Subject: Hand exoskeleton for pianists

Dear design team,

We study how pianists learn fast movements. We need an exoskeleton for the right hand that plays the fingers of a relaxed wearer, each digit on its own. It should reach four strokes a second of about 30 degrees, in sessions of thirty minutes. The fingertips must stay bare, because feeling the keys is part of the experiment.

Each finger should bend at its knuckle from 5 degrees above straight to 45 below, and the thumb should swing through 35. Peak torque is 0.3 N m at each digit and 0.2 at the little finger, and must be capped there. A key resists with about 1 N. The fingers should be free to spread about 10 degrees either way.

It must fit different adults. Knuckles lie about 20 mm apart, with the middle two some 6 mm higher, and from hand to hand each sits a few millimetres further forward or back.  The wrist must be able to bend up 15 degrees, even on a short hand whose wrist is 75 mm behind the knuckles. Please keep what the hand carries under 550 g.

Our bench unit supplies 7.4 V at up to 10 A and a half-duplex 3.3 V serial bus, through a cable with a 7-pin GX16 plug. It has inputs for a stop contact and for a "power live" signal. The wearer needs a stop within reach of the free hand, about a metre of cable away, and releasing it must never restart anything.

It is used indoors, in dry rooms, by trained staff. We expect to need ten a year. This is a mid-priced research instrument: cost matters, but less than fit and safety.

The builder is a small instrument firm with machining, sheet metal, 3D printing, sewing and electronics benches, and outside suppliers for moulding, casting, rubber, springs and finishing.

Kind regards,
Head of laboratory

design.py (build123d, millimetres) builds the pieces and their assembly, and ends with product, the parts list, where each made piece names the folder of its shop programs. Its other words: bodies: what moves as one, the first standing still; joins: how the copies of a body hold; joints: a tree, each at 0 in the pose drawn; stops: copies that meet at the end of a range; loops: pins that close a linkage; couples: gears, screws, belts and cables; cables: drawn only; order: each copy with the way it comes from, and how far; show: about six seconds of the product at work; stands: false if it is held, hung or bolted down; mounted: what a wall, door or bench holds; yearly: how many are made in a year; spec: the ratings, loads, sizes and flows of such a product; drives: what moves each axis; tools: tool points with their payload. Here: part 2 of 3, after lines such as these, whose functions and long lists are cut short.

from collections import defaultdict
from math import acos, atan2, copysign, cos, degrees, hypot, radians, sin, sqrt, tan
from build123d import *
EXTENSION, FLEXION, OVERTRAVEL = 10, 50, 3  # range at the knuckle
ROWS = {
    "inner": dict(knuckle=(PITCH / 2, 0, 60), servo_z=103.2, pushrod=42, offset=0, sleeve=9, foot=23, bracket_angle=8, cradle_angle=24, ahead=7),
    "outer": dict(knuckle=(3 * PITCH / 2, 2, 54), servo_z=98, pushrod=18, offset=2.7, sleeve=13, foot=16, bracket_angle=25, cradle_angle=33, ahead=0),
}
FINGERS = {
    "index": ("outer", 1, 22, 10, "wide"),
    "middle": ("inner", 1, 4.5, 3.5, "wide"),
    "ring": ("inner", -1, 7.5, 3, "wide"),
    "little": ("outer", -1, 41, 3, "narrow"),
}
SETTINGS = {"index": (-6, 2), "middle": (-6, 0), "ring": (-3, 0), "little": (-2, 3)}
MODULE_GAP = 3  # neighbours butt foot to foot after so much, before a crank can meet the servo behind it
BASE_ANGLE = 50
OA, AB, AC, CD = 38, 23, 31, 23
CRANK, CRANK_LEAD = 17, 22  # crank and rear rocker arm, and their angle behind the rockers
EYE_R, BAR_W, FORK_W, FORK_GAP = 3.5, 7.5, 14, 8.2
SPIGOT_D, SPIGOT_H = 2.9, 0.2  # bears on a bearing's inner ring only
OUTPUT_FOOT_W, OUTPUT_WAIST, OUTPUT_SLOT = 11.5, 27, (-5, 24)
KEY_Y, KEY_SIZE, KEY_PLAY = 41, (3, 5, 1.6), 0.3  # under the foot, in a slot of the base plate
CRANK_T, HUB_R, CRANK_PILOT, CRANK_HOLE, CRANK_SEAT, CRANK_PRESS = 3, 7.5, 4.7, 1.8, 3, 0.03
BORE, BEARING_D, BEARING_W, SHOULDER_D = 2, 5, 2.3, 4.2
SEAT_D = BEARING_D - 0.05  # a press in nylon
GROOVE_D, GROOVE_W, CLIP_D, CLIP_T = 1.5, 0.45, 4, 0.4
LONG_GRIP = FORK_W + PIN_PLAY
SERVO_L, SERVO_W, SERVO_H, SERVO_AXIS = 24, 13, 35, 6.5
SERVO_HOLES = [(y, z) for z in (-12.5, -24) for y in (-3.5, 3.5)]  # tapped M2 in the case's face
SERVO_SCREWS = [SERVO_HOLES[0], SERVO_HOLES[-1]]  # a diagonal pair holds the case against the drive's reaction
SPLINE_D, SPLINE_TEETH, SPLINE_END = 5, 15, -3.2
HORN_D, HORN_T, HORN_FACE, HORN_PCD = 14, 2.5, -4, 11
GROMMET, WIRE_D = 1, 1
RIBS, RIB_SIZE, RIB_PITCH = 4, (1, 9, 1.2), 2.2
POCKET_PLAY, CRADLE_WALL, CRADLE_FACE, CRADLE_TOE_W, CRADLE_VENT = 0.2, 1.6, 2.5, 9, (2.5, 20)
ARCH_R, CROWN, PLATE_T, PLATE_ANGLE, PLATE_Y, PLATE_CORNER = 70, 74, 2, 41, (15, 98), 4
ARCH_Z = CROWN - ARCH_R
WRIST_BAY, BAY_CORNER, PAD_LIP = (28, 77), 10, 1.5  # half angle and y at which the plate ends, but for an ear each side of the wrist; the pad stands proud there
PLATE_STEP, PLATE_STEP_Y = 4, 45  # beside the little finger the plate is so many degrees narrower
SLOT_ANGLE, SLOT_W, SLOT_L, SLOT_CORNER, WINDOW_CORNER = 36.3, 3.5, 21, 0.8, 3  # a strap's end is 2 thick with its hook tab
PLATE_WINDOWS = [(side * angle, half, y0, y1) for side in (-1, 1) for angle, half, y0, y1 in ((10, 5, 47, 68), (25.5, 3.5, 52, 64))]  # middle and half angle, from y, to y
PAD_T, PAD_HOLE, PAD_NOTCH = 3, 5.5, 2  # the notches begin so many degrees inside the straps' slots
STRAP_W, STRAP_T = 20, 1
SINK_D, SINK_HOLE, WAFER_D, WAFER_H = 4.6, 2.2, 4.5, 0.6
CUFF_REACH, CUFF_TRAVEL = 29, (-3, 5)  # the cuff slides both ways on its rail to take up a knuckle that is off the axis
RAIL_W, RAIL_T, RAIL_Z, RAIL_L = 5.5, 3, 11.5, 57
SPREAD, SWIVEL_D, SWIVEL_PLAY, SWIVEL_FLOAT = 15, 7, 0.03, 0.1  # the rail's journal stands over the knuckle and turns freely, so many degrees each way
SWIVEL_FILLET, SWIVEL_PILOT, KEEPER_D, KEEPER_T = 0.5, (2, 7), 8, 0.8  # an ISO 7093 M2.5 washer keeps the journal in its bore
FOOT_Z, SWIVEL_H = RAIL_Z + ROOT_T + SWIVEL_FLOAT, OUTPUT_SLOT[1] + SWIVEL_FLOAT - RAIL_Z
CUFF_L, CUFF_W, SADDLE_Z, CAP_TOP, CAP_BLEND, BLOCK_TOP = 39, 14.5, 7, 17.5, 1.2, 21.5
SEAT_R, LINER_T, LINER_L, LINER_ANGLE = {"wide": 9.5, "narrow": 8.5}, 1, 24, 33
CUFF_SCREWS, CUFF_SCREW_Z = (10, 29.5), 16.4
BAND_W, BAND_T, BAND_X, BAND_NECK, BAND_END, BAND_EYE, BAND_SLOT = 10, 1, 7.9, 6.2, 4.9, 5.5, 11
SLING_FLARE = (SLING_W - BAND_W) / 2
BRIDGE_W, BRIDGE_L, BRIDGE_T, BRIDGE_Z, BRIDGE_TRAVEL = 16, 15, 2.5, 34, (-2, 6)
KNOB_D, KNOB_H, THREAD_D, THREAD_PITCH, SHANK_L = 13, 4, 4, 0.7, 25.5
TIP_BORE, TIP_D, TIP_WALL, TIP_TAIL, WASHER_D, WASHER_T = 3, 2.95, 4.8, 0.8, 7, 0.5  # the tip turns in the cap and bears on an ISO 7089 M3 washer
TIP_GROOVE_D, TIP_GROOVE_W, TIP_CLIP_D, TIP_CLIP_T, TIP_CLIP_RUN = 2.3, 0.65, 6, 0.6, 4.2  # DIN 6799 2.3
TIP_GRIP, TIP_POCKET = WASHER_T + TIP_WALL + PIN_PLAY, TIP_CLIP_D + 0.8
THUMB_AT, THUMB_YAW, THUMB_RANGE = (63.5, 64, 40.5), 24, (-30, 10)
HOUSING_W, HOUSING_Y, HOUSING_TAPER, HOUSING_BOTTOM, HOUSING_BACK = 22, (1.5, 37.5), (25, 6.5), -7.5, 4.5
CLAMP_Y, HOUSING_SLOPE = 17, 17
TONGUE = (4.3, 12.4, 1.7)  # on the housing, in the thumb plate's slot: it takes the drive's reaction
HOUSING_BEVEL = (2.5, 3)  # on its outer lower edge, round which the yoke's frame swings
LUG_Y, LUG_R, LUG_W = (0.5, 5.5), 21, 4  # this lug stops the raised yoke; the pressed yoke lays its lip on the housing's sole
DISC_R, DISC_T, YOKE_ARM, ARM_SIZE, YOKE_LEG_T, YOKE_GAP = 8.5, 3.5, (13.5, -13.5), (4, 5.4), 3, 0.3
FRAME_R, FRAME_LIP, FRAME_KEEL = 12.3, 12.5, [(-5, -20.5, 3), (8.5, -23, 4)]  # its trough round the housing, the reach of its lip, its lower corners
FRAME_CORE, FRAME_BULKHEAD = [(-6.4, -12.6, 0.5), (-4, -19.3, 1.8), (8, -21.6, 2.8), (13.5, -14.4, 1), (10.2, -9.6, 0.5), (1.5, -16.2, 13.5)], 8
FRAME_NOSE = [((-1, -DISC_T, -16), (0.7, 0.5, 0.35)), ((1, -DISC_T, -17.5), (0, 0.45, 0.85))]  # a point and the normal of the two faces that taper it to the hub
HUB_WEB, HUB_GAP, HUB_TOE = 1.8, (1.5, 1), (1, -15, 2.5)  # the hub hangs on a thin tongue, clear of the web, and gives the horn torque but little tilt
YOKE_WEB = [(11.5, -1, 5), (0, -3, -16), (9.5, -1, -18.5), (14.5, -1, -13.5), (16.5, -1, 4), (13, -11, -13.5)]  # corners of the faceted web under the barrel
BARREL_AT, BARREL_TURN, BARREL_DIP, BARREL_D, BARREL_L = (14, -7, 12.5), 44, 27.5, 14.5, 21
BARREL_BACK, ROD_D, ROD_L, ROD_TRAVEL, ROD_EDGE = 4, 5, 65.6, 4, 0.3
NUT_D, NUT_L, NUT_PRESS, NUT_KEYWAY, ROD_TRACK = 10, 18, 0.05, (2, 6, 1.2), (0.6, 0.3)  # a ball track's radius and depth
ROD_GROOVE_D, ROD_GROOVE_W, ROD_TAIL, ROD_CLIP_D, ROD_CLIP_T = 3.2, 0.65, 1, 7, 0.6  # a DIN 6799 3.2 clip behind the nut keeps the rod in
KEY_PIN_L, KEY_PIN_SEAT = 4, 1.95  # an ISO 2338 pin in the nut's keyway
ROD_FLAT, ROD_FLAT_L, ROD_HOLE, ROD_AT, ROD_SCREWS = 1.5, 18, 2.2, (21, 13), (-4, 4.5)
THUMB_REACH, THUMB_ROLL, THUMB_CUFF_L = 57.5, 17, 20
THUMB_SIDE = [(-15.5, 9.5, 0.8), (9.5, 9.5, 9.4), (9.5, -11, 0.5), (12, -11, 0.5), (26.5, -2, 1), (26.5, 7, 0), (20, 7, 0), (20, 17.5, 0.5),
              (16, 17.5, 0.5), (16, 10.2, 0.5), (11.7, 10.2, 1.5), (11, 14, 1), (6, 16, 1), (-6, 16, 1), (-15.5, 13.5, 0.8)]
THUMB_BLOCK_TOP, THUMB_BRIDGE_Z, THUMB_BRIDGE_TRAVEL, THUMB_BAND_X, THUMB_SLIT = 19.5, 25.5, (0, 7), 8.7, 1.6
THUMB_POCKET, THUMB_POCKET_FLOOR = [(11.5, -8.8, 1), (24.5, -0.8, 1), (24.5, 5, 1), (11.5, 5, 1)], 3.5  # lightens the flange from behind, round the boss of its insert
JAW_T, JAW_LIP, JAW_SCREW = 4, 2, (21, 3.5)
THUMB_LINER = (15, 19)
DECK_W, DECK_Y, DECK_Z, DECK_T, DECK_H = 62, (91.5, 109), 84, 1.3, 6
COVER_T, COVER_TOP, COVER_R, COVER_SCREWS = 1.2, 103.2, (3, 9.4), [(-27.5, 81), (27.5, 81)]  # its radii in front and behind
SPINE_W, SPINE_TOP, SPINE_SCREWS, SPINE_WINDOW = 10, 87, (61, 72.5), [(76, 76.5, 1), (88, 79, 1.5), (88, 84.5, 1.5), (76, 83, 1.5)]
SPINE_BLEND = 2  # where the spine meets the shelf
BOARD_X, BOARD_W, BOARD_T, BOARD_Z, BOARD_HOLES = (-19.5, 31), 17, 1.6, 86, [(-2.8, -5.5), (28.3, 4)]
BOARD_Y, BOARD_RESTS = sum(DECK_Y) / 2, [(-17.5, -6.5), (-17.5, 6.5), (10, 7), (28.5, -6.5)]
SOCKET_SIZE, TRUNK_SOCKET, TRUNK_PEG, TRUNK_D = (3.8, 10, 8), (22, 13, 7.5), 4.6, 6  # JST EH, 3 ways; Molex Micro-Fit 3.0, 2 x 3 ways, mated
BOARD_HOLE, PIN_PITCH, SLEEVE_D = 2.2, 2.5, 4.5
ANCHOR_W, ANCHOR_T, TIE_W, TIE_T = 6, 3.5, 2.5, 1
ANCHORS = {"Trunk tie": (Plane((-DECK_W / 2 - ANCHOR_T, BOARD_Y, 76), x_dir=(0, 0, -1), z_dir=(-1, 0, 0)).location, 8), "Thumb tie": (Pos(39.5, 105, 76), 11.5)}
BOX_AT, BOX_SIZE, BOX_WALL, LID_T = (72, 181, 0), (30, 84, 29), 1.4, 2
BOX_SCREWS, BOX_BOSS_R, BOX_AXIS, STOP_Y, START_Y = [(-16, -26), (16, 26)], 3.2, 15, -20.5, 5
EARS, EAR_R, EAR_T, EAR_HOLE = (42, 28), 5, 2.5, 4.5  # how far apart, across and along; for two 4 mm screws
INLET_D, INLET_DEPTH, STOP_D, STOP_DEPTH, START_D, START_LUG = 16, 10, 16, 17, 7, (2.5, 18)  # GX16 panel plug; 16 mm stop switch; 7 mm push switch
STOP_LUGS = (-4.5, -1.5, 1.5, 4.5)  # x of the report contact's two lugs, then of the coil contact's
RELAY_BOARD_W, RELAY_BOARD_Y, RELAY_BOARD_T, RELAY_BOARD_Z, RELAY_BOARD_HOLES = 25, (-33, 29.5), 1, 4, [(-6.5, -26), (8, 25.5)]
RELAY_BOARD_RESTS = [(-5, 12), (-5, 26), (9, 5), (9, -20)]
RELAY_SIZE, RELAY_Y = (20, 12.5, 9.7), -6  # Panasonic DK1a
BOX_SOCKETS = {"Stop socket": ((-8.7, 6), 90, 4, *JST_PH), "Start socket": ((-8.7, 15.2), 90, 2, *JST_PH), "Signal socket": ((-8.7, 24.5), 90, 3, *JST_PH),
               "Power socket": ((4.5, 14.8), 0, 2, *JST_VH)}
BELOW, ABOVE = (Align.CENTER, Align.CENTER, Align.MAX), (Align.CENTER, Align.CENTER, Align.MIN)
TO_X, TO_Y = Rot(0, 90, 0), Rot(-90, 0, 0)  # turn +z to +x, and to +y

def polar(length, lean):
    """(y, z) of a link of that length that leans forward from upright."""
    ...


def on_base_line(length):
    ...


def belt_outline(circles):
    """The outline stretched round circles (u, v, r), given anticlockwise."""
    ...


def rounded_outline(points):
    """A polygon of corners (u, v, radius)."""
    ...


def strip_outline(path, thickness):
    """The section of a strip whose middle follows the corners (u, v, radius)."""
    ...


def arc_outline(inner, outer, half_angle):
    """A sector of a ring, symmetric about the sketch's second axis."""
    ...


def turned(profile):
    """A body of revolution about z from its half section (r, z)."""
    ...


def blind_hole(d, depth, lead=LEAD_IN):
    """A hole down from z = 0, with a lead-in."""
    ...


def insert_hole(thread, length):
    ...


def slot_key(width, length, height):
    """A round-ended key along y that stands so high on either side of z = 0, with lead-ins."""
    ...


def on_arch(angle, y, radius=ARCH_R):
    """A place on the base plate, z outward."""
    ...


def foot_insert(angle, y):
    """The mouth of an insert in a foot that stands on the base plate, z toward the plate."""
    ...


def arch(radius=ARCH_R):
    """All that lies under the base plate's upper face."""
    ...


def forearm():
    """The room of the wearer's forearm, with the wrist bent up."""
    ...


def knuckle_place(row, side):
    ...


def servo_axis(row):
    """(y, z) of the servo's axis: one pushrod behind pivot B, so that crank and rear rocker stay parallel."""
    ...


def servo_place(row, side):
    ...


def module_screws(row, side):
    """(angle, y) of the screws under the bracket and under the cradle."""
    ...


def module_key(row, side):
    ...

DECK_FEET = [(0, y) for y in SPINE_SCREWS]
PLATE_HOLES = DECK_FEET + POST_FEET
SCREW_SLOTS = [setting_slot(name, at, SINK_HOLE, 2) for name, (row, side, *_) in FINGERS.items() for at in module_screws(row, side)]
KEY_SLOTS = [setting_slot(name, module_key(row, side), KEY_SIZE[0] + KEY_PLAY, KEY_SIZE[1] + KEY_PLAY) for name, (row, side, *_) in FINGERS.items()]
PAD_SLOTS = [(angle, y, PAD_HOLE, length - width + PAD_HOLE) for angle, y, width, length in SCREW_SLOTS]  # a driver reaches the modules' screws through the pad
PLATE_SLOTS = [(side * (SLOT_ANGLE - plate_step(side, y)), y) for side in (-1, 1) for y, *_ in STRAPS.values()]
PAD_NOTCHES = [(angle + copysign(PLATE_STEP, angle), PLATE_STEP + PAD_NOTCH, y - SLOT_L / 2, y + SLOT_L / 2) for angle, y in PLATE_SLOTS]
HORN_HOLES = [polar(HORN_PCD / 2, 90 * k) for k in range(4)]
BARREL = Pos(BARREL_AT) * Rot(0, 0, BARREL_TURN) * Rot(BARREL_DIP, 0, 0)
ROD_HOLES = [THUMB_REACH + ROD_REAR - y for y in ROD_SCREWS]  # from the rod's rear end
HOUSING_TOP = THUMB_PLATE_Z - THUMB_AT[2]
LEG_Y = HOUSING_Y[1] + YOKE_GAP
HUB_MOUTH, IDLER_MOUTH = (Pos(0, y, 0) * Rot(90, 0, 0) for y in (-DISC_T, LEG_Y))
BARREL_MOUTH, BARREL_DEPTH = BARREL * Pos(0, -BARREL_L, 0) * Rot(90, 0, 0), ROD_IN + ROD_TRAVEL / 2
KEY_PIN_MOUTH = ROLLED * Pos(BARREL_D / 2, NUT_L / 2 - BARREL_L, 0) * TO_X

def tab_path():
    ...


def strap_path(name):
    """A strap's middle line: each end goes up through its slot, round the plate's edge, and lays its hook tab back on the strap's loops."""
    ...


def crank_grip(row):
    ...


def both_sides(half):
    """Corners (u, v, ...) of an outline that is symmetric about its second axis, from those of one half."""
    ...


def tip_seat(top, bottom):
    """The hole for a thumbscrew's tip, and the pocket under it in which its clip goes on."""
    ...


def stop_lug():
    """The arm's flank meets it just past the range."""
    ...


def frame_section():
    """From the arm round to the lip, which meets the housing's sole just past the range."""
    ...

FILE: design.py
def make_thumb_housing():
    """The servo slides in from below, output down; the back wall carries the yoke's idler."""
    half, (front, back), (bend, narrow) = HOUSING_W / 2, HOUSING_Y, HOUSING_TAPER
    face, room = -HORN_FACE, SERVO_W + 2 * POCKET_PLAY
    depth = SERVO_H - SERVO_AXIS + POCKET_PLAY - HOUSING_BOTTOM
    with BuildPart() as housing:
        plan = [(-half, front, 1), (half, front, 1), (half, bend, 3), (narrow, back, 1), (-narrow, back, 1), (-half, bend, 3)]
        extrude(Pos(0, 0, HOUSING_BOTTOM) * rounded_outline(plan), amount=HOUSING_TOP - HOUSING_BOTTOM, dir=(0, 0, 1))
        chamfer(housing.faces().sort_by(Axis.Z)[-1].edges(), 0.6)
        with BuildSketch(Plane.YZ):
            Polygon((CLAMP_Y + 4.5, HOUSING_TOP + 0.5), (back + 1, HOUSING_TOP + 0.5), (back + 1, HOUSING_TOP - HOUSING_SLOPE), align=None)
        extrude(amount=HOUSING_W, both=True, mode=Mode.SUBTRACT)
        # a pocket in the head, and windows in the back and in the wall beside the hand
        with BuildSketch(Plane.XZ.offset(-back)):
            with Locations((0, 14)):
                RectangleRounded(8, 17, 2)
        extrude(amount=HOUSING_BACK + 1, mode=Mode.SUBTRACT)
        with BuildSketch(Plane.YZ.offset(-half)):
            with Locations((face + 10.5, 12)):
                RectangleRounded(17, 28, 2)
        extrude(amount=half, mode=Mode.SUBTRACT)
        with BuildSketch(Plane.YZ.offset(-half)):
            with Locations((face + 4, HOUSING_TOP - 5)):
                RectangleRounded(10, 6.5, 1)
        extrude(amount=HOUSING_W - 2, mode=Mode.SUBTRACT)
        with Locations((0, face, HOUSING_BOTTOM)):
            Box(room, SERVO_L + POCKET_PLAY, depth, align=(Align.CENTER, Align.MIN, Align.MIN), mode=Mode.SUBTRACT)
            Box(room - 3, back - HOUSING_BACK - face, depth - 3, align=(Align.CENTER, Align.MIN, Align.MIN), mode=Mode.SUBTRACT)
        with Locations((0, face + 2, HOUSING_BOTTOM + 4)):
            Box(half - 1.8, SERVO_L - 6, depth - 7, align=Align.MIN, mode=Mode.SUBTRACT)  # an air gap in the outer wall
        for z, extra in ((HOUSING_BOTTOM, 1), (HOUSING_BOTTOM + 0.5, 0)):
            with BuildSketch(Plane.XY.offset(z)):
                with Locations((0, face + SERVO_L / 2)):
                    Rectangle(room + extra, SERVO_L + extra)
        loft(mode=Mode.SUBTRACT)
        # room for the horn, a sunk panel in the front, and a window for the lead
        with BuildSketch(Plane.XZ):
            SlotCenterPoint((0, -HORN_D / 2), (0, 0), HORN_D + 1.5)
            with Locations(*[(x, -z) for x, z in SERVO_SCREWS]):
                Circle(2.3 / 2)
        extrude(amount=-face - 0.5, mode=Mode.SUBTRACT)
        with Locations((0, front, (HOUSING_TOP + HORN_D / 2) / 2)):
            Box(HOUSING_W - 4, 1, HOUSING_TOP - HORN_D / 2 - 6, mode=Mode.SUBTRACT)
        with Locations((0, face + SERVO_L + POCKET_PLAY, HOUSING_BOTTOM)):
            Box(half, back - HOUSING_BACK - face - SERVO_L - POCKET_PLAY, 11, align=(Align.MAX, Align.MIN, Align.MIN), mode=Mode.SUBTRACT)
        extrude(Plane.XZ.offset(-LUG_Y[0]) * rounded_outline(stop_lug()), amount=LUG_Y[1] - LUG_Y[0], dir=(0, 1, 0))
        with BuildSketch(Plane.XZ):
            Polygon((half - HOUSING_BEVEL[0], HOUSING_BOTTOM), (half, HOUSING_BOTTOM), (half, HOUSING_BOTTOM + HOUSING_BEVEL[1]), align=None)
        extrude(amount=-back, mode=Mode.SUBTRACT)
        add(Pos(0, CLAMP_Y, HOUSING_TOP) * Rot(0, 0, THUMB_YAW) * slot_key(*TONGUE))
        with Locations((0, CLAMP_Y, HOUSING_TOP)):
            Cylinder(2.7, TONGUE[2], align=ABOVE, mode=Mode.SUBTRACT)
        add(Pos(0, CLAMP_Y, HOUSING_TOP) * insert_hole(4, 6), mode=Mode.SUBTRACT)
        add(Pos(0, back, 0) * TO_Y * blind_hole(3, HOUSING_BACK, 0.2), mode=Mode.SUBTRACT)
    return housing.part


def make_thumb_yoke():
    """A hub on the horn, a frame and a leg to the idler behind the servo, and the barrel that holds the ball spline."""
    r, (arm_x, arm_z), (toe_x, toe_z, toe_r) = BARREL_D / 2, YOKE_ARM, HUB_TOE
    on_barrel = lambda angle, y: tuple((BARREL * Rot(0, angle, 0) * Pos(0, y, r - 0.3)).position)
    with BuildPart() as barrel:
        with Locations((0, BARREL_BACK, 0)):
            Cylinder(r, BARREL_L + BARREL_BACK, rotation=(90, 0, 0), align=ABOVE)
        fillet(barrel.faces().sort_by(Axis.Y)[-1].edges(), 4)
        fillet(barrel.faces().sort_by(Axis.Y)[0].edges(), 0.8)
    with BuildPart() as frame:
        extrude(Plane.XZ.offset(DISC_T) * frame_section(), amount=DISC_T + LEG_Y + YOKE_LEG_T, dir=(0, 1, 0))
        Cylinder(FRAME_R, 2 * LEG_Y, rotation=(90, 0, 0), mode=Mode.SUBTRACT)
        for at, normal in FRAME_NOSE:
            split(bisect_by=Plane(at, z_dir=normal))
    with BuildPart() as yoke:
        extrude(Plane.XZ * belt_outline([(arm_x + 0.5, 4, 3.5), (arm_x - 1, arm_z + 0.5, 4)]), amount=DISC_T, dir=(0, -1, 0))
        add(BARREL * barrel.part)
        ConvexPolyhedron(YOKE_WEB + [on_barrel(angle, y) for angle in (-60, 150) for y in (-2, 0.5 - BARREL_L)], align=Align.NONE)
        # the hub stands in a gap of its own, and its tongue is thinned from behind
        with BuildSketch(Plane.XZ):
            Circle(DISC_R + HUB_GAP[0])
        extrude(amount=DISC_T + HUB_GAP[1], mode=Mode.SUBTRACT)
        extrude(Plane.XZ * belt_outline([(0, 0, DISC_R), HUB_TOE, (DISC_R - toe_r - 1, toe_z + 1, toe_r)]), amount=DISC_T, dir=(0, -1, 0))
        with BuildSketch(Plane.XZ):
            with Locations((DISC_R + HUB_GAP[0] / 2, -2)):
                Rectangle(2 * FRAME_R, 2 * FRAME_R, align=Align.MAX)
            Circle(FRAME_R, mode=Mode.INTERSECT)
            Circle(HORN_D / 2 + 0.2, mode=Mode.SUBTRACT)
        extrude(amount=DISC_T - HUB_WEB, mode=Mode.SUBTRACT)
        # the frame and its rear leg, cored out from behind
        add(frame.part)
        leg = belt_outline([(0, 0, 4.5), (-5, -13, 2), (arm_x - 2, arm_z + 1, 3)])
        extrude(Plane.XZ.offset(-LEG_Y) * leg, amount=YOKE_LEG_T, dir=(0, 1, 0))
        extrude(Plane.XZ.offset(-FRAME_BULKHEAD) * rounded_outline(FRAME_CORE), amount=LEG_Y, dir=(0, 1, 0), mode=Mode.SUBTRACT)
        add(IDLER_MOUTH * blind_hole(SEAT_D, BEARING_W), mode=Mode.SUBTRACT)
        add(Pos(0, LEG_Y + YOKE_LEG_T, 0) * TO_Y * blind_hole(SHOULDER_D, YOKE_LEG_T), mode=Mode.SUBTRACT)
        with BuildSketch(Plane.XZ):
            Circle(SEAT_D / 2)  # reamed in line with the idler's seat, which the tools reach only through it
            with Locations(*HORN_HOLES):
                Circle(1.8 / 2)
        extrude(amount=DISC_T, mode=Mode.SUBTRACT)
        with BuildSketch(Plane.XZ.offset(DISC_T - 1)):
            with Locations(*HORN_HOLES):
                Circle(3.4 / 2)
        extrude(amount=BARREL_L, mode=Mode.SUBTRACT)
        add(BARREL_MOUTH * blind_hole(NUT_D - 1.5, BARREL_DEPTH), mode=Mode.SUBTRACT)
        add(BARREL_MOUTH * blind_hole(NUT_D - NUT_PRESS, NUT_L), mode=Mode.SUBTRACT)
        add(KEY_PIN_MOUTH * blind_hole(KEY_PIN_SEAT, KEY_PIN_L), mode=Mode.SUBTRACT)
    return yoke.part


def make_thumb_cuff():
    """A vee that lies on the thumb, with a grooved flange for the rod."""
    half, top = THUMB_CUFF_L / 2, 15
    with BuildPart() as cuff:
        extrude(Plane.XZ * rounded_outline(THUMB_SIDE), amount=half, both=True)
        for z, width, length in ((top, 11.5, 18), (THUMB_BLOCK_TOP, 8.5, 15)):
            with BuildSketch(Plane.XY.offset(z)):
                RectangleRounded(width, length, 1)
        loft()
        extrude(Plane.XZ.offset(half - THUMB_POCKET_FLOOR) * rounded_outline(THUMB_POCKET), amount=THUMB_CUFF_L, dir=(0, 1, 0), mode=Mode.SUBTRACT)
        with BuildSketch(Plane.XZ):
            with Locations(JAW_SCREW):
                Circle(3.4)
        extrude(amount=half)
        # the band's slot, the slit in the front through which the band slides into it, and room for the rising sling
        with Locations((THUMB_BAND_X - 0.4, 0, -2)):
            Box(BAND_T + 1.4, BAND_SLOT, THUMB_BLOCK_TOP, align=ABOVE, mode=Mode.SUBTRACT)
        with Locations((THUMB_BAND_X, 0, -2)):
            Box(THUMB_SLIT, half, THUMB_BLOCK_TOP, align=(Align.CENTER, Align.MAX, Align.MIN), mode=Mode.SUBTRACT)
            Box(THUMB_SLIT, THUMB_CUFF_L, THUMB_BRIDGE_TRAVEL[1] + SLING_FLARE, align=ABOVE, mode=Mode.SUBTRACT)
        with Locations((ROD_AT[0], 0, ROD_AT[1])):
            Cylinder(ROD_D / 2, THUMB_CUFF_L, rotation=(90, 0, 0), mode=Mode.SUBTRACT)
        with Locations((ROD_AT[0] - 5, JAW_LIP - half, 0)):
            Box(2 * half, half, 4 * half, align=(Align.MIN, Align.MAX, Align.CENTER), mode=Mode.SUBTRACT)
        with BuildSketch(Plane.YZ.offset(ROD_AT[0])):
            with Locations(*[(y, ROD_AT[1]) for y in ROD_SCREWS]):
                Circle(2.2 / 2)
        extrude(amount=-6, mode=Mode.SUBTRACT)
        add(Pos(JAW_SCREW[0], JAW_LIP - half, JAW_SCREW[1]) * Rot(90, 0, 0) * insert_hole(3, 5), mode=Mode.SUBTRACT)
        add(tip_seat(THUMB_BLOCK_TOP, 0), mode=Mode.SUBTRACT)
    return cuff.part


def make_thumb_jaw():
    """Presses the rod into the cuff's groove; its lip closes the groove's end."""
    half, x0 = THUMB_CUFF_L / 2, ROD_AT[0] + ROD_FLAT
    with BuildPart() as jaw:
        side = [(x0, 7.3, 0.5), (x0 + JAW_T, 7.3, 0), (x0 + JAW_T, 17.5, 0.8), (x0, 17.5, 0.5)]
        extrude(Plane.XZ * rounded_outline(side), amount=half, both=True)
        lip = [(ROD_AT[0] - 4.8, -8.4, 0.5), (x0 + JAW_T, -2, 1), (x0 + JAW_T, 17.5, 0.8), (ROD_AT[0] - 4.8, 17.5, 0.5)]
        extrude(Plane.XZ.offset(half) * rounded_outline(lip), amount=JAW_LIP, dir=(0, 1, 0))
        with BuildSketch(Plane.YZ.offset(x0)):
            with Locations(*[(y, ROD_AT[1]) for y in ROD_SCREWS]):
                Circle(2.2 / 2)
        extrude(amount=JAW_T, mode=Mode.SUBTRACT)
        with BuildSketch(Plane.XZ.offset(half)):
            with Locations(JAW_SCREW):
                Circle(3.4 / 2)
        extrude(amount=-JAW_LIP, mode=Mode.SUBTRACT)
    return jaw.part


def make_thumb_liner():
    """Its notch leaves the pocket of the thumbscrew's clip open."""
    with BuildPart() as liner:
        with BuildSketch() as outline:
            Rectangle(*THUMB_LINER)
            with Locations((THUMB_LINER[0] / 2, TIP_CLIP_RUN / 2)):
                RectangleRounded(TIP_POCKET, TIP_POCKET + TIP_CLIP_RUN, 2, mode=Mode.SUBTRACT)
            fillet(outline.vertices().group_by(Axis.X)[0], 2)
        extrude(amount=LINER_T)
    return liner.part


# ================================================================ base, wrist end and harness box
def make_arched_sheet(outer, thickness, half_angle, y0, y1, radius):
    with BuildPart() as sheet:
        extrude(Pos(0, y0, ARCH_Z) * (Plane.XZ * arc_outline(outer - thickness, outer, half_angle)), amount=y1 - y0, dir=(0, 1, 0))
        fillet(sheet.edges().filter_by(lambda e: abs(e.length - thickness) < 0.01), radius)
    return sheet.part


def on_sector(middle, half_angle, y0, y1, outer, thickness, radius):
    """A piece of arched sheet whose middle lies at that angle."""
    return on_arch(middle, 0, 0) * Pos(0, 0, -ARCH_Z) * make_arched_sheet(outer, thickness, half_angle, y0, y1, radius)


def wrist_bay(lip):
    """Half angle and y of the bay for the wrist, in a sheet that stands so proud of the plate."""
    return WRIST_BAY[0] - degrees(lip / ARCH_R), WRIST_BAY[1] + lip


def stepped_sheet(outer, thickness, lip=0):
    """The outline of plate and pad."""
    half_angle, y = wrist_bay(lip)
    with BuildPart() as sheet:
        add(make_arched_sheet(outer, thickness, PLATE_ANGLE, PLATE_STEP_Y, PLATE_Y[1], PLATE_CORNER))
        add(on_sector(PLATE_STEP / 2, PLATE_ANGLE - PLATE_STEP / 2, PLATE_Y[0], PLATE_STEP_Y + 3 * PLATE_CORNER, outer, thickness, PLATE_CORNER))
        add(on_sector(0, half_angle, y, PLATE_Y[1] + 2 * BAY_CORNER, outer + 1, thickness + 2, BAY_CORNER), mode=Mode.SUBTRACT)
        tips = sheet.edges().filter_by(GeomType.LINE).filter_by_position(Axis.Y, PLATE_Y[1] - 0.01, PLATE_Y[1] + 0.01)
        fillet(tips.sort_by(Axis.Z)[-2:], PLATE_CORNER)
    return sheet.part


def make_base_plate():
    sink = (SINK_D - SINK_HOLE) / 2
    with BuildPart() as plate:
        add(stepped_sheet(ARCH_R, PLATE_T))
        add([on_sector(*window, ARCH_R + 1, PLATE_T + 2, WINDOW_CORNER) for window in PLATE_WINDOWS], mode=Mode.SUBTRACT)
        for slot in PLATE_SLOTS:
            with BuildSketch(Plane(on_arch(*slot))):
                RectangleRounded(SLOT_W, SLOT_L, SLOT_CORNER)
        for angle, y, width, length in SCREW_SLOTS + KEY_SLOTS:
            with BuildSketch(Plane(on_arch(angle, y))):
                SlotOverall(length, width, rotation=90)
        extrude(amount=2 * PLATE_T, both=True, mode=Mode.SUBTRACT)
        add([on_arch(*h, ARCH_R - PLATE_T) * Rot(180, 0, 0) * blind_hole(SINK_HOLE, 2 * PLATE_T, sink) for h in PLATE_HOLES], mode=Mode.SUBTRACT)
    return plate.part


def make_hand_pad():
    """Covers the plate to its edges, but for the straps."""
    with BuildPart() as pad:
        add(stepped_sheet(ARCH_R - PLATE_T, PAD_T, PAD_LIP))
        add([on_sector(*notch, ARCH_R, PAD_T + 2 * PLATE_T, SLOT_CORNER) for notch in PAD_NOTCHES], mode=Mode.SUBTRACT)
        for angle, y, width, length in PAD_SLOTS:
            with BuildSketch(Plane(on_arch(angle, y))):
                SlotOverall(length, width, rotation=90)
        extrude(amount=-PLATE_T - 2 * PAD_T, mode=Mode.SUBTRACT)
    return pad.part


def make_hook_tab():
    """Hook tape, sewn on the loop face of a strap's end."""
    with BuildPart() as tab:
        extrude(Plane.XZ * strip_outline(tab_path(), STRAP_T), amount=STRAP_W / 2, both=True)
    return tab.part


def make_strap(name):
    with BuildPart() as strap:
        extrude(Plane.XZ * strip_outline(strap_path(name), STRAP_T), amount=STRAP_W / 2, both=True)
    return strap.part


def make_palm_strap():
    return make_strap("palm")


def make_wrist_strap():
    return make_strap("wrist")

def make_deck():
    """A shelf for the hub board, on a spine that runs forward between the servos to the base plate and carries the cover's front edge."""
    half, (front, rear) = DECK_W / 2, DECK_Y
    with BuildPart() as deck:
        with Locations((0, BOARD_Y, DECK_Z)):
            Box(DECK_W, rear - front, DECK_H, align=BELOW)
        # hollow on the thumb's side; the other half is solid, and takes a pull on the trunk to the spine
        with Locations((0, front + DECK_T, DECK_Z - DECK_T)):
            Box(half - DECK_T, rear - front, DECK_H, align=(Align.MIN, Align.MIN, Align.MAX), mode=Mode.SUBTRACT)
        with Locations(*[(x, rear, DECK_Z) for x, _ in COVER_SCREWS]):
            Box(2 * (half - COVER_SCREWS[1][0]), 6.3, DECK_H, align=(Align.CENTER, Align.MAX, Align.MAX))
        with BuildSketch(Plane.XY.offset(DECK_Z)):
            with Locations(*[(x, BOARD_Y + y) for x, y in BOARD_HOLES]):
                Circle(2.7)
            with Locations(*[(x, BOARD_Y + y) for x, y in BOARD_RESTS]):
                Circle(1)
        extrude(amount=BOARD_Z - DECK_Z)
        toe, ledge = SPINE_SCREWS[0] - 3.5, front - 0.3
        spine = [(toe, ARCH_R, 0), (rear, ARCH_R, 0), (rear, DECK_Z, 0), (ledge, DECK_Z, SPINE_BLEND), (ledge, SPINE_TOP, 0.5), (WRIST_BAY[1], SPINE_TOP, 10), (toe, CROWN + 6, 2)]
        extrude(Plane.YZ * rounded_outline(spine), amount=SPINE_W / 2, both=True)
        blend = [(SPINE_W / 2, front - 2 * SPINE_BLEND, 0), (SPINE_W / 2, front, SPINE_BLEND), (SPINE_W, front, 0), (SPINE_W, front + DECK_T, 0)]
        extrude(Plane.XY.offset(DECK_Z) * rounded_outline(both_sides(blend)), amount=DECK_H, dir=(0, 0, -1))
        extrude(Plane.YZ * rounded_outline(SPINE_WINDOW), amount=SPINE_W, both=True, mode=Mode.SUBTRACT)
        for place, root in ANCHORS.values():
            neck, barb = TIE_W / 2 + 0.3, 1.5
            with BuildSketch(Plane(place * Plane.XZ.location)):
                Polygon((-root, -ANCHOR_T), (neck, -ANCHOR_T), (neck, -ANCHOR_T - barb), (neck + barb, -ANCHOR_T - barb), (neck + barb, 0), (-root, 0), align=None)
            extrude(amount=ANCHOR_W / 2, both=True)
        place, root = ANCHORS["Thumb tie"]
        with Locations(place * Pos(-root, 0, 0)):
            Box(half - place.position.X + root, ANCHOR_W, DECK_Z - place.position.Z, align=(Align.MIN, Align.CENTER, Align.MIN))
        add([arch(), forearm()], mode=Mode.SUBTRACT)
        add([foot_insert(*h) * insert_hole(2, 4) for h in DECK_FEET], mode=Mode.SUBTRACT)
        with Locations(*[(x, BOARD_Y + y, BOARD_Z) for x, y in BOARD_HOLES]):
            add(blind_hole(3, 3.5, 0.2), mode=Mode.SUBTRACT)
        add([Pos(x, rear, z) * TO_Y * insert_hole(2, 4) for x, z in COVER_SCREWS], mode=Mode.SUBTRACT)
    return deck.part


def make_cable_cover():
    """A rounded hood across the wrist, open at both ends and arched over the forearm; it lifts straight off the leads."""
    front, rear, top = DECK_Y[0] - COVER_T / 2, DECK_Y[1] + COVER_T / 2, COVER_TOP - COVER_T / 2
    with BuildPart() as cover:
        hood = [(rear, DECK_Z - DECK_H, 0), (rear, top, COVER_R[1]), (front, top, COVER_R[0]), (front, SPINE_TOP, 0)]
        extrude(Plane.YZ * strip_outline(hood, COVER_T), amount=DECK_W / 2, both=True)
        add(forearm(), mode=Mode.SUBTRACT)
        with BuildSketch(Plane.XZ.offset(-DECK_Y[1])):
            with Locations(*COVER_SCREWS):
                Circle(2.3 / 2)
        extrude(amount=-COVER_T, mode=Mode.SUBTRACT)
    return cover.part


def make_hub_board():
    with BuildPart() as board:
        with BuildSketch():
            with Locations((sum(BOARD_X) / 2, 0)):
                Rectangle(BOARD_X[1] - BOARD_X[0], BOARD_W)
            with Locations(*BOARD_HOLES):
                Circle(BOARD_HOLE / 2, mode=Mode.SUBTRACT)
            with Locations((BOARD_X[0] + TRUNK_PEG, 0)):
                Circle(3 / 2, mode=Mode.SUBTRACT)  # for the Micro-Fit header's peg
        extrude(amount=BOARD_T)
    return board.part


def make_relay_board():
    with BuildPart() as board:
        with BuildSketch():
            with Locations((0, sum(RELAY_BOARD_Y) / 2)):
                Rectangle(RELAY_BOARD_W, RELAY_BOARD_Y[1] - RELAY_BOARD_Y[0])
            with Locations(*RELAY_BOARD_HOLES):
                Circle(BOARD_HOLE / 2, mode=Mode.SUBTRACT)
        extrude(amount=RELAY_BOARD_T)
    return board.part


def make_box():
    """The lid's bosses stand outside, which leaves room for a tube spanner on the inlet's nut."""
    width, length, height = BOX_SIZE
    ears = [(-EARS[0] / 2, EARS[1] / 2), (EARS[0] / 2, -EARS[1] / 2)]
    with BuildPart() as box:
        with BuildSketch():
            RectangleRounded(width, length, 4)
        extrude(amount=height)
        with BuildSketch():
            for x, y in ears:
                SlotCenterPoint((x / 2, y), (x, y), 2 * EAR_R)
            with Locations(*ears):
                Circle(EAR_HOLE / 2, mode=Mode.SUBTRACT)
        extrude(amount=EAR_T)
        add(Pos(0, -length / 2, BOX_AXIS) * Rot(90, 0, 0) * turned([(0, 0), (6, 0), (5.5, 5), (0, 5)]))  # collar that guides the trunk
        with BuildSketch(Plane.XY.offset(BOX_WALL)):
            RectangleRounded(width - 2 * BOX_WALL, length - 2 * BOX_WALL, 2.5)
        extrude(amount=height, mode=Mode.SUBTRACT)
        with Locations(*[(*p, height) for p in BOX_SCREWS]):
            Cylinder(BOX_BOSS_R, 7, align=BELOW)
            add(insert_hole(2, 4), mode=Mode.SUBTRACT)
        with Locations(*[(*p, RELAY_BOARD_Z) for p in RELAY_BOARD_HOLES]):
            Cylinder(3, RELAY_BOARD_Z, align=BELOW)
            add(blind_hole(3, RELAY_BOARD_Z, 0.2), mode=Mode.SUBTRACT)
        with Locations(*[(*p, RELAY_BOARD_Z) for p in RELAY_BOARD_RESTS]):
            Cylinder(1.2, RELAY_BOARD_Z, align=BELOW)
        add(Pos(0, -length / 2 - 5, BOX_AXIS) * Rot(90, 0, 0) * blind_hole(TRUNK_D + 0.4, 8, 0.8), mode=Mode.SUBTRACT)
        add(Pos(0, length / 2, BOX_AXIS) * TO_Y * blind_hole(INLET_D + 0.2, BOX_WALL), mode=Mode.SUBTRACT)
    return box.part


def make_box_lid():
    width, length, _ = BOX_SIZE
    with BuildPart() as lid:
        with BuildSketch():
            RectangleRounded(width, length, 4)
            with Locations(*BOX_SCREWS):
                Circle(BOX_BOSS_R)
        extrude(amount=LID_T)
        chamfer(lid.faces().sort_by(Axis.Z)[-1].edges(), 0.5)
        with BuildSketch():
            RectangleRounded(width - 2 * BOX_WALL - 0.4, length - 2 * BOX_WALL - 0.4, 2.3)
            RectangleRounded(width - 2 * BOX_WALL - 2.4, length - 2 * BOX_WALL - 2.4, 1.3, mode=Mode.SUBTRACT)
            with Locations(*BOX_SCREWS):
                Circle(BOX_BOSS_R + 1.5, mode=Mode.SUBTRACT)
        extrude(amount=-1)
        with Locations(*[(*p, LID_T) for p in BOX_SCREWS]):
            Hole(2.3 / 2)
        for y, d in ((STOP_Y, STOP_D), (START_Y, START_D)):
            add(Pos(0, y, LID_T) * blind_hole(d + 0.2, LID_T), mode=Mode.SUBTRACT)
    return lid.part


# ================================================================ bought parts
def spline_outline():
    """The servo's 15-tooth output spline."""
    points = [polar(SPLINE_D / 2 - 0.3 * (k % 2), 180 / SPLINE_TEETH * k) for k in range(2 * SPLINE_TEETH)]
    return rounded_outline([(*p, 0) for p in points])


def make_servo_case():
    middle = SERVO_AXIS - SERVO_H / 2
    with BuildPart() as case:
        with BuildSketch(Plane.YZ):
            with Locations((0, middle)):
                RectangleRounded(SERVO_W, SERVO_H, 1.5)
        extrude(amount=SERVO_L)
        chamfer(case.faces().sort_by(Axis.X)[-1].edges(), 0.4)
        # seam of the bottom cover, and cooling ribs over the motor
        with BuildSketch(Plane.YZ.offset(SERVO_L - 4.5)):
            with Locations((0, middle)):
                Rectangle(SERVO_W + 1, SERVO_H + 1)
                RectangleRounded(SERVO_W - 0.6, SERVO_H - 0.6, 1.2, mode=Mode.SUBTRACT)
        extrude(amount=0.4, mode=Mode.SUBTRACT)
        with Locations(*[(SERVO_L, 0, SERVO_AXIS - SERVO_H + 4.2 + RIB_PITCH * k) for k in range(RIBS)]):
            Box(*RIB_SIZE, align=(Align.MIN, Align.CENTER, Align.CENTER))
        with BuildSketch(Plane.YZ.offset(SERVO_L)):
            with Locations((0, middle)), GridLocations(SERVO_W - 4, SERVO_H - 4, 2, 2):
                Circle(1.1)
        extrude(amount=-0.5, mode=Mode.SUBTRACT)
        with BuildSketch(Plane.YZ.offset(SERVO_L)):
            RectangleRounded(3, 5.5, 1)
        extrude(amount=GROMMET)
        with BuildSketch(Plane.YZ):
            Circle(4)
        extrude(amount=-0.5)
        with BuildSketch(Plane.YZ.offset(-0.5)):
            Circle(SPLINE_D / 2 + 0.02)
            with Locations(*SERVO_HOLES):
                Circle(2 / 2)
        extrude(amount=6.5, mode=Mode.SUBTRACT)
    return case.part


def make_servo_output():
    with BuildPart() as shaft:
        with BuildSketch(Plane.YZ.offset(-0.6)):
            Circle(SPLINE_D / 2)
        extrude(amount=6.6)
        extrude(Plane.YZ.offset(-0.6) * spline_outline(), amount=-0.6 - SPLINE_END, dir=(-1, 0, 0))
        with BuildSketch(Plane.YZ.offset(SPLINE_END)):
            Circle(2.5 / 2)
        extrude(amount=6, mode=Mode.SUBTRACT)
    return shaft.part


def make_servo_horn():
    with BuildPart() as horn:
        add(TO_X * turned([(2.7 / 2, HORN_FACE), (HORN_D / 2, HORN_FACE), (HORN_D / 2, HORN_FACE + HORN_T), (4, HORN_FACE + HORN_T), (4, -0.8), (2.7 / 2, -0.8)]))
        extrude(Plane.YZ * spline_outline(), amount=-SPLINE_END, dir=(-1, 0, 0), mode=Mode.SUBTRACT)
        with BuildSketch(Plane.YZ.offset(HORN_FACE)):
            with Locations(*HORN_HOLES):
                Circle(1.6 / 2)
        extrude(amount=HORN_T, mode=Mode.SUBTRACT)
    return horn.part


def make_ring(bore, outside, z0, z1):
    return turned([(bore / 2, z0), (outside / 2, z0), (outside / 2, z1), (bore / 2, z1)])


def make_bearing_inner():
    return make_ring(BORE, SPIGOT_D, 0, BEARING_W)


def make_bearing_outer():
    """The outer ring with its balls and sunk shields."""
    r, s, sunk = (SPIGOT_D + 0.06) / 2, SHOULDER_D / 2, 0.2
    return turned([(r, sunk), (s, sunk), (s, 0), (BEARING_D / 2, 0), (BEARING_D / 2, BEARING_W), (s, BEARING_W), (s, BEARING_W - sunk), (r, BEARING_W - sunk)])


def make_clip(groove, outside, thickness):
    """Open toward -y."""
    throat, r = 0.43 * groove, outside / 2
    with BuildPart() as clip:
        with BuildSketch():
            Circle(r)
            Circle(groove / 2, mode=Mode.SUBTRACT)
            Polygon((-throat, 0), (-throat, -0.3 * r), (-0.55 * r, -r), (0.55 * r, -r), (throat, -0.3 * r), (throat, 0), align=None, mode=Mode.SUBTRACT)
        extrude(amount=thickness)
    return clip.part


def make_screw(d, length, head, key):
    """head: its half section above or about z = 0; key: across the flats of its socket, or minus the length of its cross recess."""
    top = head[-1][1]
    with BuildPart() as screw:
        add(turned([(0, -length), (0.38 * d, -length), (d / 2, 0.12 * d - length), *head, (0, top)]))
        with BuildSketch(Plane.XY.offset(top)):
            if key > 0:
                RegularPolygon(key / 2, 6, major_radius=False)
            else:
                Rectangle(-key, -key / 4)
                Rectangle(-key / 4, -key)
        extrude(amount=-0.45 * d, mode=Mode.SUBTRACT)
    return screw.part


def make_cap_screw(d, length):
    across, key = {1.6: (3, 1.5), 2: (3.8, 1.5), 2.5: (4.5, 2), 4: (7, 3)}[d]
    return make_screw(d, length, [(d / 2, 0), (across / 2, 0), (across / 2, 0.9 * d), (across / 2 - 0.1 * d, d)], key)


def make_pan_screw(d, length):
    across, high = {1.6: (3, 1.33), 2: (4, 1.6), 2.5: (4.8, 2.07), 3: (5.6, 2.4)}[d]
    return make_screw(d, length, [(d / 2, 0), (across / 2, 0), (across / 2, 0.45 * high), (0.43 * across, 0.78 * high), (0.3 * across, high)], -d)


def make_sunk_screw(d, length):
    return make_screw(d, length, [(d / 2, -0.62 * d), (1.12 * d, 0)], 0.65 * d)


def make_wafer_screw(d, length):
    return make_screw(d, length, [(d / 2, 0), (WAFER_D / 2, 0), (WAFER_D / 2, WAFER_H / 2), (WAFER_D / 2 - WAFER_H / 2, WAFER_H)], -0.8 * d)


def make_insert(d, length):
    return make_ring(d, d + 1, -length, 0)


def make_nut(d, flats, height):
    with BuildPart() as nut:
        with BuildSketch():
            RegularPolygon(flats / 2, 6, major_radius=False)
            Circle(d / 2, mode=Mode.SUBTRACT)
        extrude(amount=height)
    return nut.part


def make_lock_nut():
    with BuildPart() as nut:
        add(make_nut(2, 4, 1.6))
        add(make_ring(2, 3.8, 1.6, 2.2))
    return nut.part


def make_key_pin():
    r = BORE / 2
    return turned([(0, 0), (r - 0.2, 0), (r, 0.2), (r, KEY_PIN_L - 0.2), (r - 0.2, KEY_PIN_L), (0, KEY_PIN_L)])


def make_thumb_rod():
    """The ball spline's shaft, along z from its rear end; its maker cuts the groove, the flat and the holes to order."""
    r, groove, (track, depth) = ROD_D / 2, ROD_GROOVE_D / 2, ROD_TRACK
    behind = ROD_TAIL + ROD_CLIP_T - ROD_GROOVE_W
    with BuildPart() as rod:
        add(turned([(0, 0), (r - ROD_EDGE, 0), (r, ROD_EDGE), (r, behind), (groove, behind), (groove, behind + ROD_GROOVE_W), (r, behind + ROD_GROOVE_W),
                    (r, ROD_L - ROD_EDGE), (r - ROD_EDGE, ROD_L), (0, ROD_L)]))
        with GridLocations(2 * (r + track - depth), 0, 2, 1):
            Cylinder(track, ROD_L, align=ABOVE, mode=Mode.SUBTRACT)
        with Locations((ROD_FLAT, 0, ROD_L)):
            Box(ROD_D, ROD_D, ROD_FLAT_L, align=(Align.MIN, Align.CENTER, Align.MAX), mode=Mode.SUBTRACT)
        with BuildSketch(Plane.YZ):
            with Locations(*[(0, z) for z in ROD_HOLES]):
                Circle(ROD_HOLE / 2)
        extrude(amount=ROD_D, both=True, mode=Mode.SUBTRACT)
    return rod.part


def make_spline_nut():
    """The ball spline's nut, along z from its rear face, with its keyway toward +x."""
    width, length, depth = NUT_KEYWAY
    with BuildPart() as nut:
        add(make_ring(ROD_D + 0.02, NUT_D, 0, NUT_L))
        chamfer(nut.edges().filter_by(GeomType.CIRCLE).sort_by(SortBy.RADIUS)[-2:], ROD_EDGE)
        with BuildSketch(Plane.YZ.offset(NUT_D / 2)):
            with Locations((0, NUT_L / 2)):
                SlotOverall(length, width + 0.02, rotation=90)
        extrude(amount=-depth, mode=Mode.SUBTRACT)
    return nut.part


def make_tie(d, anchored=True):
    """A cable tie, drawn tight and trimmed, round a cable that lies along x on z = 0, and round the tongue under it."""
    half = ANCHOR_W / 2
    corners = [(-half, 0), (-half, -ANCHOR_T), (half, -ANCHOR_T), (half, 0)]
    hoop = [(u, v, 0.02) for u, v in corners if v or d < ANCHOR_W] + [(0, d / 2, d / 2)]
    with BuildPart() as tie:
        with BuildSketch(Plane.YZ):
            for extra, mode in ((TIE_T, Mode.ADD), (0, Mode.SUBTRACT)):
                if anchored:
                    add(belt_outline([(u, v, r + extra) for u, v, r in hoop]), mode=mode)
                else:
                    with Locations((0, d / 2)):
                        Circle(d / 2 + extra, mode=mode)
        extrude(amount=TIE_W / 2, both=True)
        with Locations((0, 0, d + TIE_T / 2)):
            Box(TIE_W, 4, 3, align=ABOVE)
    return tie.part


def make_socket(width, length, height):
    """Header and keyed plug, mated; its ways lie along y."""
    with BuildPart() as socket:
        Box(width, length, height - 2, align=ABOVE)
        Box(width - 0.6, length - 0.8, height, align=ABOVE)
        with Locations((width / 2, 0, height)):
            Box(1, 2, 4, align=BELOW, mode=Mode.SUBTRACT)
    return socket.part


def make_box_socket(name):
    _, _, ways, pitch, width, height = BOX_SOCKETS[name]
    return make_socket(width, (ways - 1) * pitch + 3.9, height)


def make_trunk_socket():
    """Right-angle header and latching plug, mated; origin at the board's edge."""
    length, width, height = TRUNK_SOCKET
    with BuildPart() as socket:
        Box(10, width, height, align=(Align.MIN, Align.CENTER, Align.MIN))
        with Locations((0, 0, 0.3)):
            Box(length - 10, width - 2.5, height - 0.6, align=(Align.MAX, Align.CENTER, Align.MIN))
        with Locations((-1, 0, height - 0.3)):
            Box(10, 3.5, 2, align=ABOVE)
    return socket.part


def make_inlet():
    """Panel face at z = 0, mouth toward +z."""
    return turned([(0, -INLET_DEPTH), (5, -INLET_DEPTH), (5, -7), (INLET_D / 2, -7), (INLET_D / 2, 0), (9.5, 0), (9.5, 1.5), (8, 1.5), (8, 7), (6.5, 7), (6.5, 0), (0, 0)])


def make_stop_button():
    """Panel face at z = 0; each of its two contacts has its own pair of lugs."""
    with BuildPart() as button:
        add(turned([(0, -STOP_DEPTH), (7.4, -STOP_DEPTH), (7.4, -8), (STOP_D / 2, -8), (STOP_D / 2, 0), (9, 0), (9, 4), (6, 4), (6, 8), (12, 8), (12, 11), (9, 13), (0, 14)]))
        with Locations(*[(x, 0, -STOP_DEPTH) for x in STOP_LUGS]):
            Box(0.6, 2.4, 4, align=BELOW)
    return button.part


def make_start_button():
    """Panel face at z = 0; its shoulder bears on the panel's back."""
    with BuildPart() as button:
        add(turned([(0, -14), (4.75, -14), (4.75, -LID_T), (START_D / 2, -LID_T), (START_D / 2, 4), (2, 4), (2, 8), (0, 8)]))
        with Locations((0, 0, -14)), GridLocations(2 * START_LUG[0] - 1, 0, 2, 1):
            Box(2, 0.6, 5.1, align=BELOW)
    return button.part


def make_relay():
    with BuildPart() as relay:
        Box(*RELAY_SIZE, align=ABOVE)
        chamfer(relay.faces().sort_by(Axis.Z)[-1].edges(), 0.3)
    return relay.part


# ================================================================ places, bodies, joints and order of assembly
# Screws in brass or in a servo take a drop of low-strength thread locker, against the shaking at 4 Hz.
PLACES, BODIES = defaultdict(list), defaultdict(list, base=[])
JOINS, JOINTS, LOOPS, COUPLES, STOPS, DRIVES, TOOLS, ORDER = ([] for _ in range(8))
MODULE = "thumb module"


def spot(place, *at):
    return [round(v, 4) for v in (place * Pos(*at) if at else place).position]


def way(place, *direction):
    return [round(v, 6) for v in (place * Pos(*direction)).position - place.position]


def put(piece, place, body):
    PLACES[piece].append(place)
    BODIES[body].append(name := f"{piece}-{len(PLACES[piece])}")
    return name


def step(steps, names, direction=None, travel=20):
    steps.append({"put": [names] if isinstance(names, str) else names, **({"from": direction, "travel": travel} if direction else {})})


def group(name, *first):
    ORDER.append({"group": name, "steps": (steps := [{"put": list(first)}])})
    return steps


def fit(steps, piece, place, body, travel=20):
    """A piece that goes in along its own -z."""
    step(steps, name := put(piece, place, body), way(place, 0, 0, 1), travel)
    return name


def set_insert(steps, piece, place, body, host):
    JOINS.append([fit(steps, piece, place, body, 7), host, "press"])  # a knurled insert, melted in hot


def press_bearing(steps, place, body, host, pin_body):
    """place: the bottom of the seat, z outward."""
    outer, inner = put("Bearing outer", place, body), put("Bearing inner", place, pin_body)
    JOINS.append([outer, host, "press"])
    step(steps, [outer, inner], way(place, 0, 0, 1), 5)


def with_bearings(piece, place, body, pivots):
    """A group: a bar or bracket with two bearings at each of its pivots (place, the body of its pin)."""
    steps = group(body, name := put(piece, place, body))
    for pivot, pin_body in pivots:
        for side in (1, -1):
            press_bearing(steps, pivot * Rot(0, side * 90, 0) * Pos(0, 0, BAR_W / 2 - BEARING_W), body, name, pin_body)
    return steps, name


def clip_on(steps, pin_name, place, body, grip):
    """place: under the pin's head, z outward; its clip comes from the place's +y."""
    step(steps, clip := put("Clip", place * Pos(0, 0, -grip - CLIP_T), body), way(place, 0, 1, 0), 5)
    JOINS.append([clip, pin_name, "snap"])


def hinge(name, on, moves, place, axis=(1, 0, 0), **more):
    JOINTS.append({"name": name, "type": "hinge", "on": on, "moves": moves, "at": spot(place), "axis": list(axis), **more})


def plate_screws(holes):
    for hole in holes:
        fit(ORDER, "Plate screw", on_arch(*hole, ARCH_R - PLATE_T + 0.06) * Rot(180, 0, 0), "base", 10)


def servo(steps, place, turn, host, body, comes_from, wall, side=1):
    """A servo, screwed in through a wall, with its horn turned by turn; a mirrored bracket takes the other diagonal of its holes."""
    case, output = put("Servo case", place, host), put("Servo output", place * turn, body)
    step(steps, [case, output], way(place, *comes_from), 40)
    for y, z in SERVO_SCREWS:
        fit(steps, "Servo screw", place * Pos(-wall, side * y, z) * Rot(0, -90, 0), host, 8)
    step(steps, put("Servo horn", place * turn, body), way(place, -1, 0, 0), 8)
    return [case, output]


def horn_screws(steps, place, body, piece, grip):
    fit(steps, "Horn screw", place * Pos(HORN_FACE, 0, 0) * Rot(0, -90, 0), body, 12)
    for y, z in HORN_HOLES:
        fit(steps, piece, place * Pos(HORN_FACE - grip, y, z) * Rot(0, -90, 0), body, 12)


def tensioner(name, cuff, host, top, bridge_z, travel, band=None):
    """Thumbscrew, bush and bridge on a cap or on the thumb's cuff: turning the screw lifts the bridge and draws the band tight."""
    knob, lifted = f"{name} thumbscrew", f"{name} bridge"
    steps = group(lifted, bridge := put("Bridge", cuff * Pos(0, 0, bridge_z), lifted))
    step(steps, bush := put("Bush", cuff * Pos(0, 0, bridge_z), lifted), way(cuff, 0, 0, -1), 8)
    JOINS.append([bush, bridge, "press"])  # knurled seat; the band's pull presses the bridge onto the flange
    if band:
        thread_band(steps, name, band, cuff, bush)
    screw = fit(steps, "Thumbscrew", shoulder := cuff * Pos(0, 0, top + WASHER_T), knob, 36)
    steps = group(f"{name} tensioner", host)
    fit(steps, "Washer", cuff * Pos(0, 0, top), f"{name} cuff")
    # with its band on, it slides in from the front, through the slit, and drops into its seat
    steps.append({"put": [f"@{lifted}"], "path": [way(cuff, 0, 0, TIP_GRIP + TIP_GROOVE_W + TIP_TAIL + 0.3), way(cuff, 0, -25, 0) if band else way(cuff, 0, 0, 10)]})
    clip = put("Tip clip", shoulder * Pos(0, 0, -TIP_GRIP - TIP_CLIP_T), knob)
    steps.append({"put": [clip], "path": [way(cuff, 0, TIP_CLIP_RUN, 0), way(cuff, 0, 0, -30)]})
    JOINS.append([clip, screw, "snap"])
    up = way(cuff, 0, 0, 1)
    # The screw only takes up the slack. Half a turn past snug is 1 N a leg: 6 to 8 kPa under the sling and at most 14 beside it, against a systolic 16.
    # The saddle pushes the digit down; the band stretches only while it lifts, 0.8 mm at the rated torque. No stop ends the range
    hinge(knob, f"{name} cuff", knob, cuff * Pos(0, 0, top - TIP_WALL / 2), up, range=[-360 * t / THREAD_PITCH for t in travel[::-1]])
    JOINTS.append({"name": lifted, "type": "slide", "on": f"{name} cuff", "moves": lifted, "at": spot(cuff, 0, 0, bridge_z), "axis": up, "range": list(travel)})
    COUPLES.append({"follows": lifted, "drive": knob, "ratio": -THREAD_PITCH / 360, "between": [bush, screw]})
    return steps, bush


def thread_band(steps, name, piece, cuff, bush):
    steps.append({"put": [band := put(piece, cuff, f"{name} bridge")], "in_place": "threaded"})
    JOINS.append([band, bush, "press"])  # its eyes snap on the bush before the thumbscrew goes in; a finger's loop is fed into its guides last


# The linkage is 1 : 1. The speed is that at the rated torque; the peak is the current limit programmed in each servo, whose stall is 0.6 N m.
SERVO_RATING = {"rated": 0.2, "peak": 0.3, "speed": 500, "brake": False}


def build_finger(name):
    row, side, bend, spread, size = FINGERS[name]
    module, crank, rod, rear, front, lower, upper, output, swing, cuff = (
        f"{name} {part}" for part in ("module", "crank", "pushrod", "rear rocker", "front rocker", "lower bar", "upper bar", "output link", "spread", "cuff"))
    tilt, rise, length = Rot(bend, 0, 0), Rot(BASE_ANGLE - 90, 0, 0), ROWS[row]["pushrod"]
    knuckle = knuckle_place(row, side)
    a, b = (knuckle * Pos(0, *on_base_line(r)) for r in (OA, OA + AB))
    c, e, f = (p * Pos(0, *polar(AC, bend)) for p in (a, b, knuckle))
    d, g = (p * Pos(0, *polar(AC + CD, bend)) for p in (a, knuckle))
    s = Pos(knuckle.position.X, *servo_axis(row))
    h, k = (p * Pos(0, *polar(CRANK, bend - CRANK_LEAD)) for p in (b, s))
    lie = Rot(degrees(atan2(b.position.Y - s.position.Y, s.position.Z - b.position.Z)), 0, 0)
    up = way(tilt, 0, 0, 1)

    # the cuff, closed round its rail
    swivel = knuckle * tilt * Rot(0, 0, spread)
    centre = swivel * Pos(0, -CUFF_REACH, 0)
    _, bush = tensioner(name, centre, put("Cap", centre, cuff), BLOCK_TOP, BRIDGE_Z, BRIDGE_TRAVEL)
    steps = group(cuff, saddle := put(f"Saddle {size}", centre, cuff))
    step(steps, liner := put(f"Liner {size}", centre * Pos(0, 0, SEAT_R["wide"] - SEAT_R[size]), cuff), way(centre, 0, 0, -1))
    JOINS.append([liner, saddle, "glue"])
    rail = fit(steps, "Rail", swivel * Pos(0, 0, RAIL_Z), swing)
    step(steps, f"@{name} tensioner", up)
    for x in (-1, 1):
        for y in (-1, 1):
            fit(steps, "Cuff screw", centre * Pos(x * CUFF_SCREWS[0] / 2, y * CUFF_SCREWS[1] / 2, CUFF_SCREW_Z), cuff, 10)
    thread_band(steps, name, f"Band {size}", centre, bush)
    steps = group(output, link := put("Output link", knuckle * tilt, output))
    step(steps, f"@{cuff}", way(tilt, 0, 0, -1), 30)
    step(steps, put("Rail washer", keeper := swivel * Pos(0, 0, RAIL_Z + SWIVEL_H), swing), way(tilt, 0, 1, 0), 12)
    fit(steps, "Rail screw", keeper * Pos(0, 0, KEEPER_T), swing, 42)

    # the linkage, pinned together on its bracket
    with_bearings("Lower bar", f * rise, lower, [(f, output), (c, front), (e, rear)])
    with_bearings("Upper bar", g * rise, upper, [(g, output), (d, front)])
    with_bearings("Long pushrod" if row == "inner" else "Short pushrod", h * lie, rod, [(h, rear), (k, crank)])
    seat, turn = servo_place(row, side), Rot(side * (bend - CRANK_LEAD), 0, 0)
    arm = seat * turn * Pos(HORN_FACE, 0, 0) * Plane(origin=(0, 0, 0), x_dir=(0, -1, 0), z_dir=(-1, 0, 0)).location
    steps = group(crank, lever := put("Crank", arm, crank))
    stud = fit(steps, "Crank pin" if row == "inner" else "Long crank pin", stud_place := arm * Pos(0, CRANK, CRANK_T), crank)
    JOINS.append([stud, lever, "press"])
    steps, bracket = with_bearings(f"{name.title()} bracket", knuckle, module, [(a, front), (b, rear)])
    for hole in module_screws(row, side):
        set_insert(steps, "Insert M2", foot_insert(*hole), module, bracket)
    for piece, place, body, comes_from, pins in (
            ("Front rocker", a * tilt, front, up, [(a, front)]), ("Rear rocker", b * tilt, rear, up, [(b, rear)]),
            (None, None, lower, up, [(c, front), (e, rear)]), (None, None, output, way(rise, 0, 0, -1), [(f, output)]),
            (None, None, upper, up, [(d, front), (g, output)]), (None, None, rod, way(lie, 0, 0, 1), [(h, rear)])):
        step(steps, put(piece, place, body) if piece else f"@{body}", comes_from, 60)
        for pivot, pin_body in pins:
            head = pivot * tilt * Pos(FORK_W / 2, 0, 0) * TO_X * Rot(0, 0, 90)
            clip_on(steps, fit(steps, "Pivot pin", head, pin_body, LONG_GRIP + 4), head, pin_body, LONG_GRIP)

    # the drive: servo, horn, and the crank, whose pin enters the pushrod's bearings
    motor = servo(steps, seat, turn, module, crank, (1, 0, 0), CRADLE_FACE, side)
    step(steps, f"@{crank}", [-side, 0, 0], 25)
    horn_screws(steps, seat * turn, crank, "Crank screw", CRANK_T)
    clip_on(steps, stud, stud_place, crank, crank_grip(row))

    hinge(name, module, crank, s, range=[-EXTENSION - bend, FLEXION - bend])
    for body, on, at in ((rod, crank, k), (rear, module, b), (front, module, a), (lower, rear, e), (upper, front, d), (output, lower, f)):
        hinge(body, on, body, at)
    LOOPS.extend({"between": pair, "at": spot(at), "axis": [1, 0, 0]} for pair, at in (([rod, rear], h), ([lower, front], c), ([upper, output], g)))
    # The finger itself swings its rail sideways; as on the bare hand, it goes all the way when the fingers are straight and its neighbours make room.
    aside = {other: -finger[2] for other, finger in FINGERS.items()}
    aside |= {f"{other} spread": copysign(SPREAD, (knuckle_place(*finger[:2]).position - knuckle.position).X) - finger[3] for other, finger in FINGERS.items() if other != name}
    ends = [-SPREAD - spread, SPREAD - spread]
    hinge(swing, output, swing, swivel * Pos(0, 0, (FOOT_Z + OUTPUT_SLOT[1]) / 2), up, range=ends, holds_by="load", after=aside)
    STOPS.extend({"joint": swing, "at": end, "between": [rail, link]} for end in ends)
    JOINTS.append({"name": cuff, "type": "slide", "on": swing, "moves": cuff, "at": spot(centre, 0, 0, RAIL_Z + RAIL_T / 2), "axis": way(centre, 0, -1, 0),
                   "range": list(CUFF_TRAVEL), "holds_by": "load"})
    STOPS.extend({"joint": cuff, "at": end, "between": [saddle, rail]} for end in CUFF_TRAVEL)
    DRIVES.append({"joint": name, "by": motor, **SERVO_RATING, **({"rated": 0.15, "peak": 0.2} if name == "little" else {})})
    TOOLS.append({"on": saddle, "at": spot(centre), "payload_kg": 0.15})


def mount_finger(name, plate):
    """The finished module goes on with its key in the slot, and is clamped by two screws."""
    (row, side, *_), module = FINGERS[name], f"{name} module"
    key = on_arch(*module_key(row, side))
    ORDER.append({"put": [f"@{module}"], "path": [way(key, 0, 0, KEY_SIZE[2] + 0.5), [0, 0, 110]]})
    screws = [fit(ORDER, "Module screw", on_arch(*hole, ARCH_R - PLATE_T - 0.02) * Rot(180, 0, 0), module, 10) for hole in module_screws(row, side)]
    JOINTS.insert(0, {"name": module, "type": "slide", "on": "base", "moves": module, "at": spot(key), "axis": [0, 1, 0], "range": list(SETTINGS[name]), "holds_by": [screws[0], plate],
                      **({"after": {"index module": SETTINGS["middle"][0] + MODULE_GAP}} if name == "middle" else {})})
    STOPS.extend({"joint": module, "at": end, "between": [screws[0], plate]} for end in SETTINGS[name])
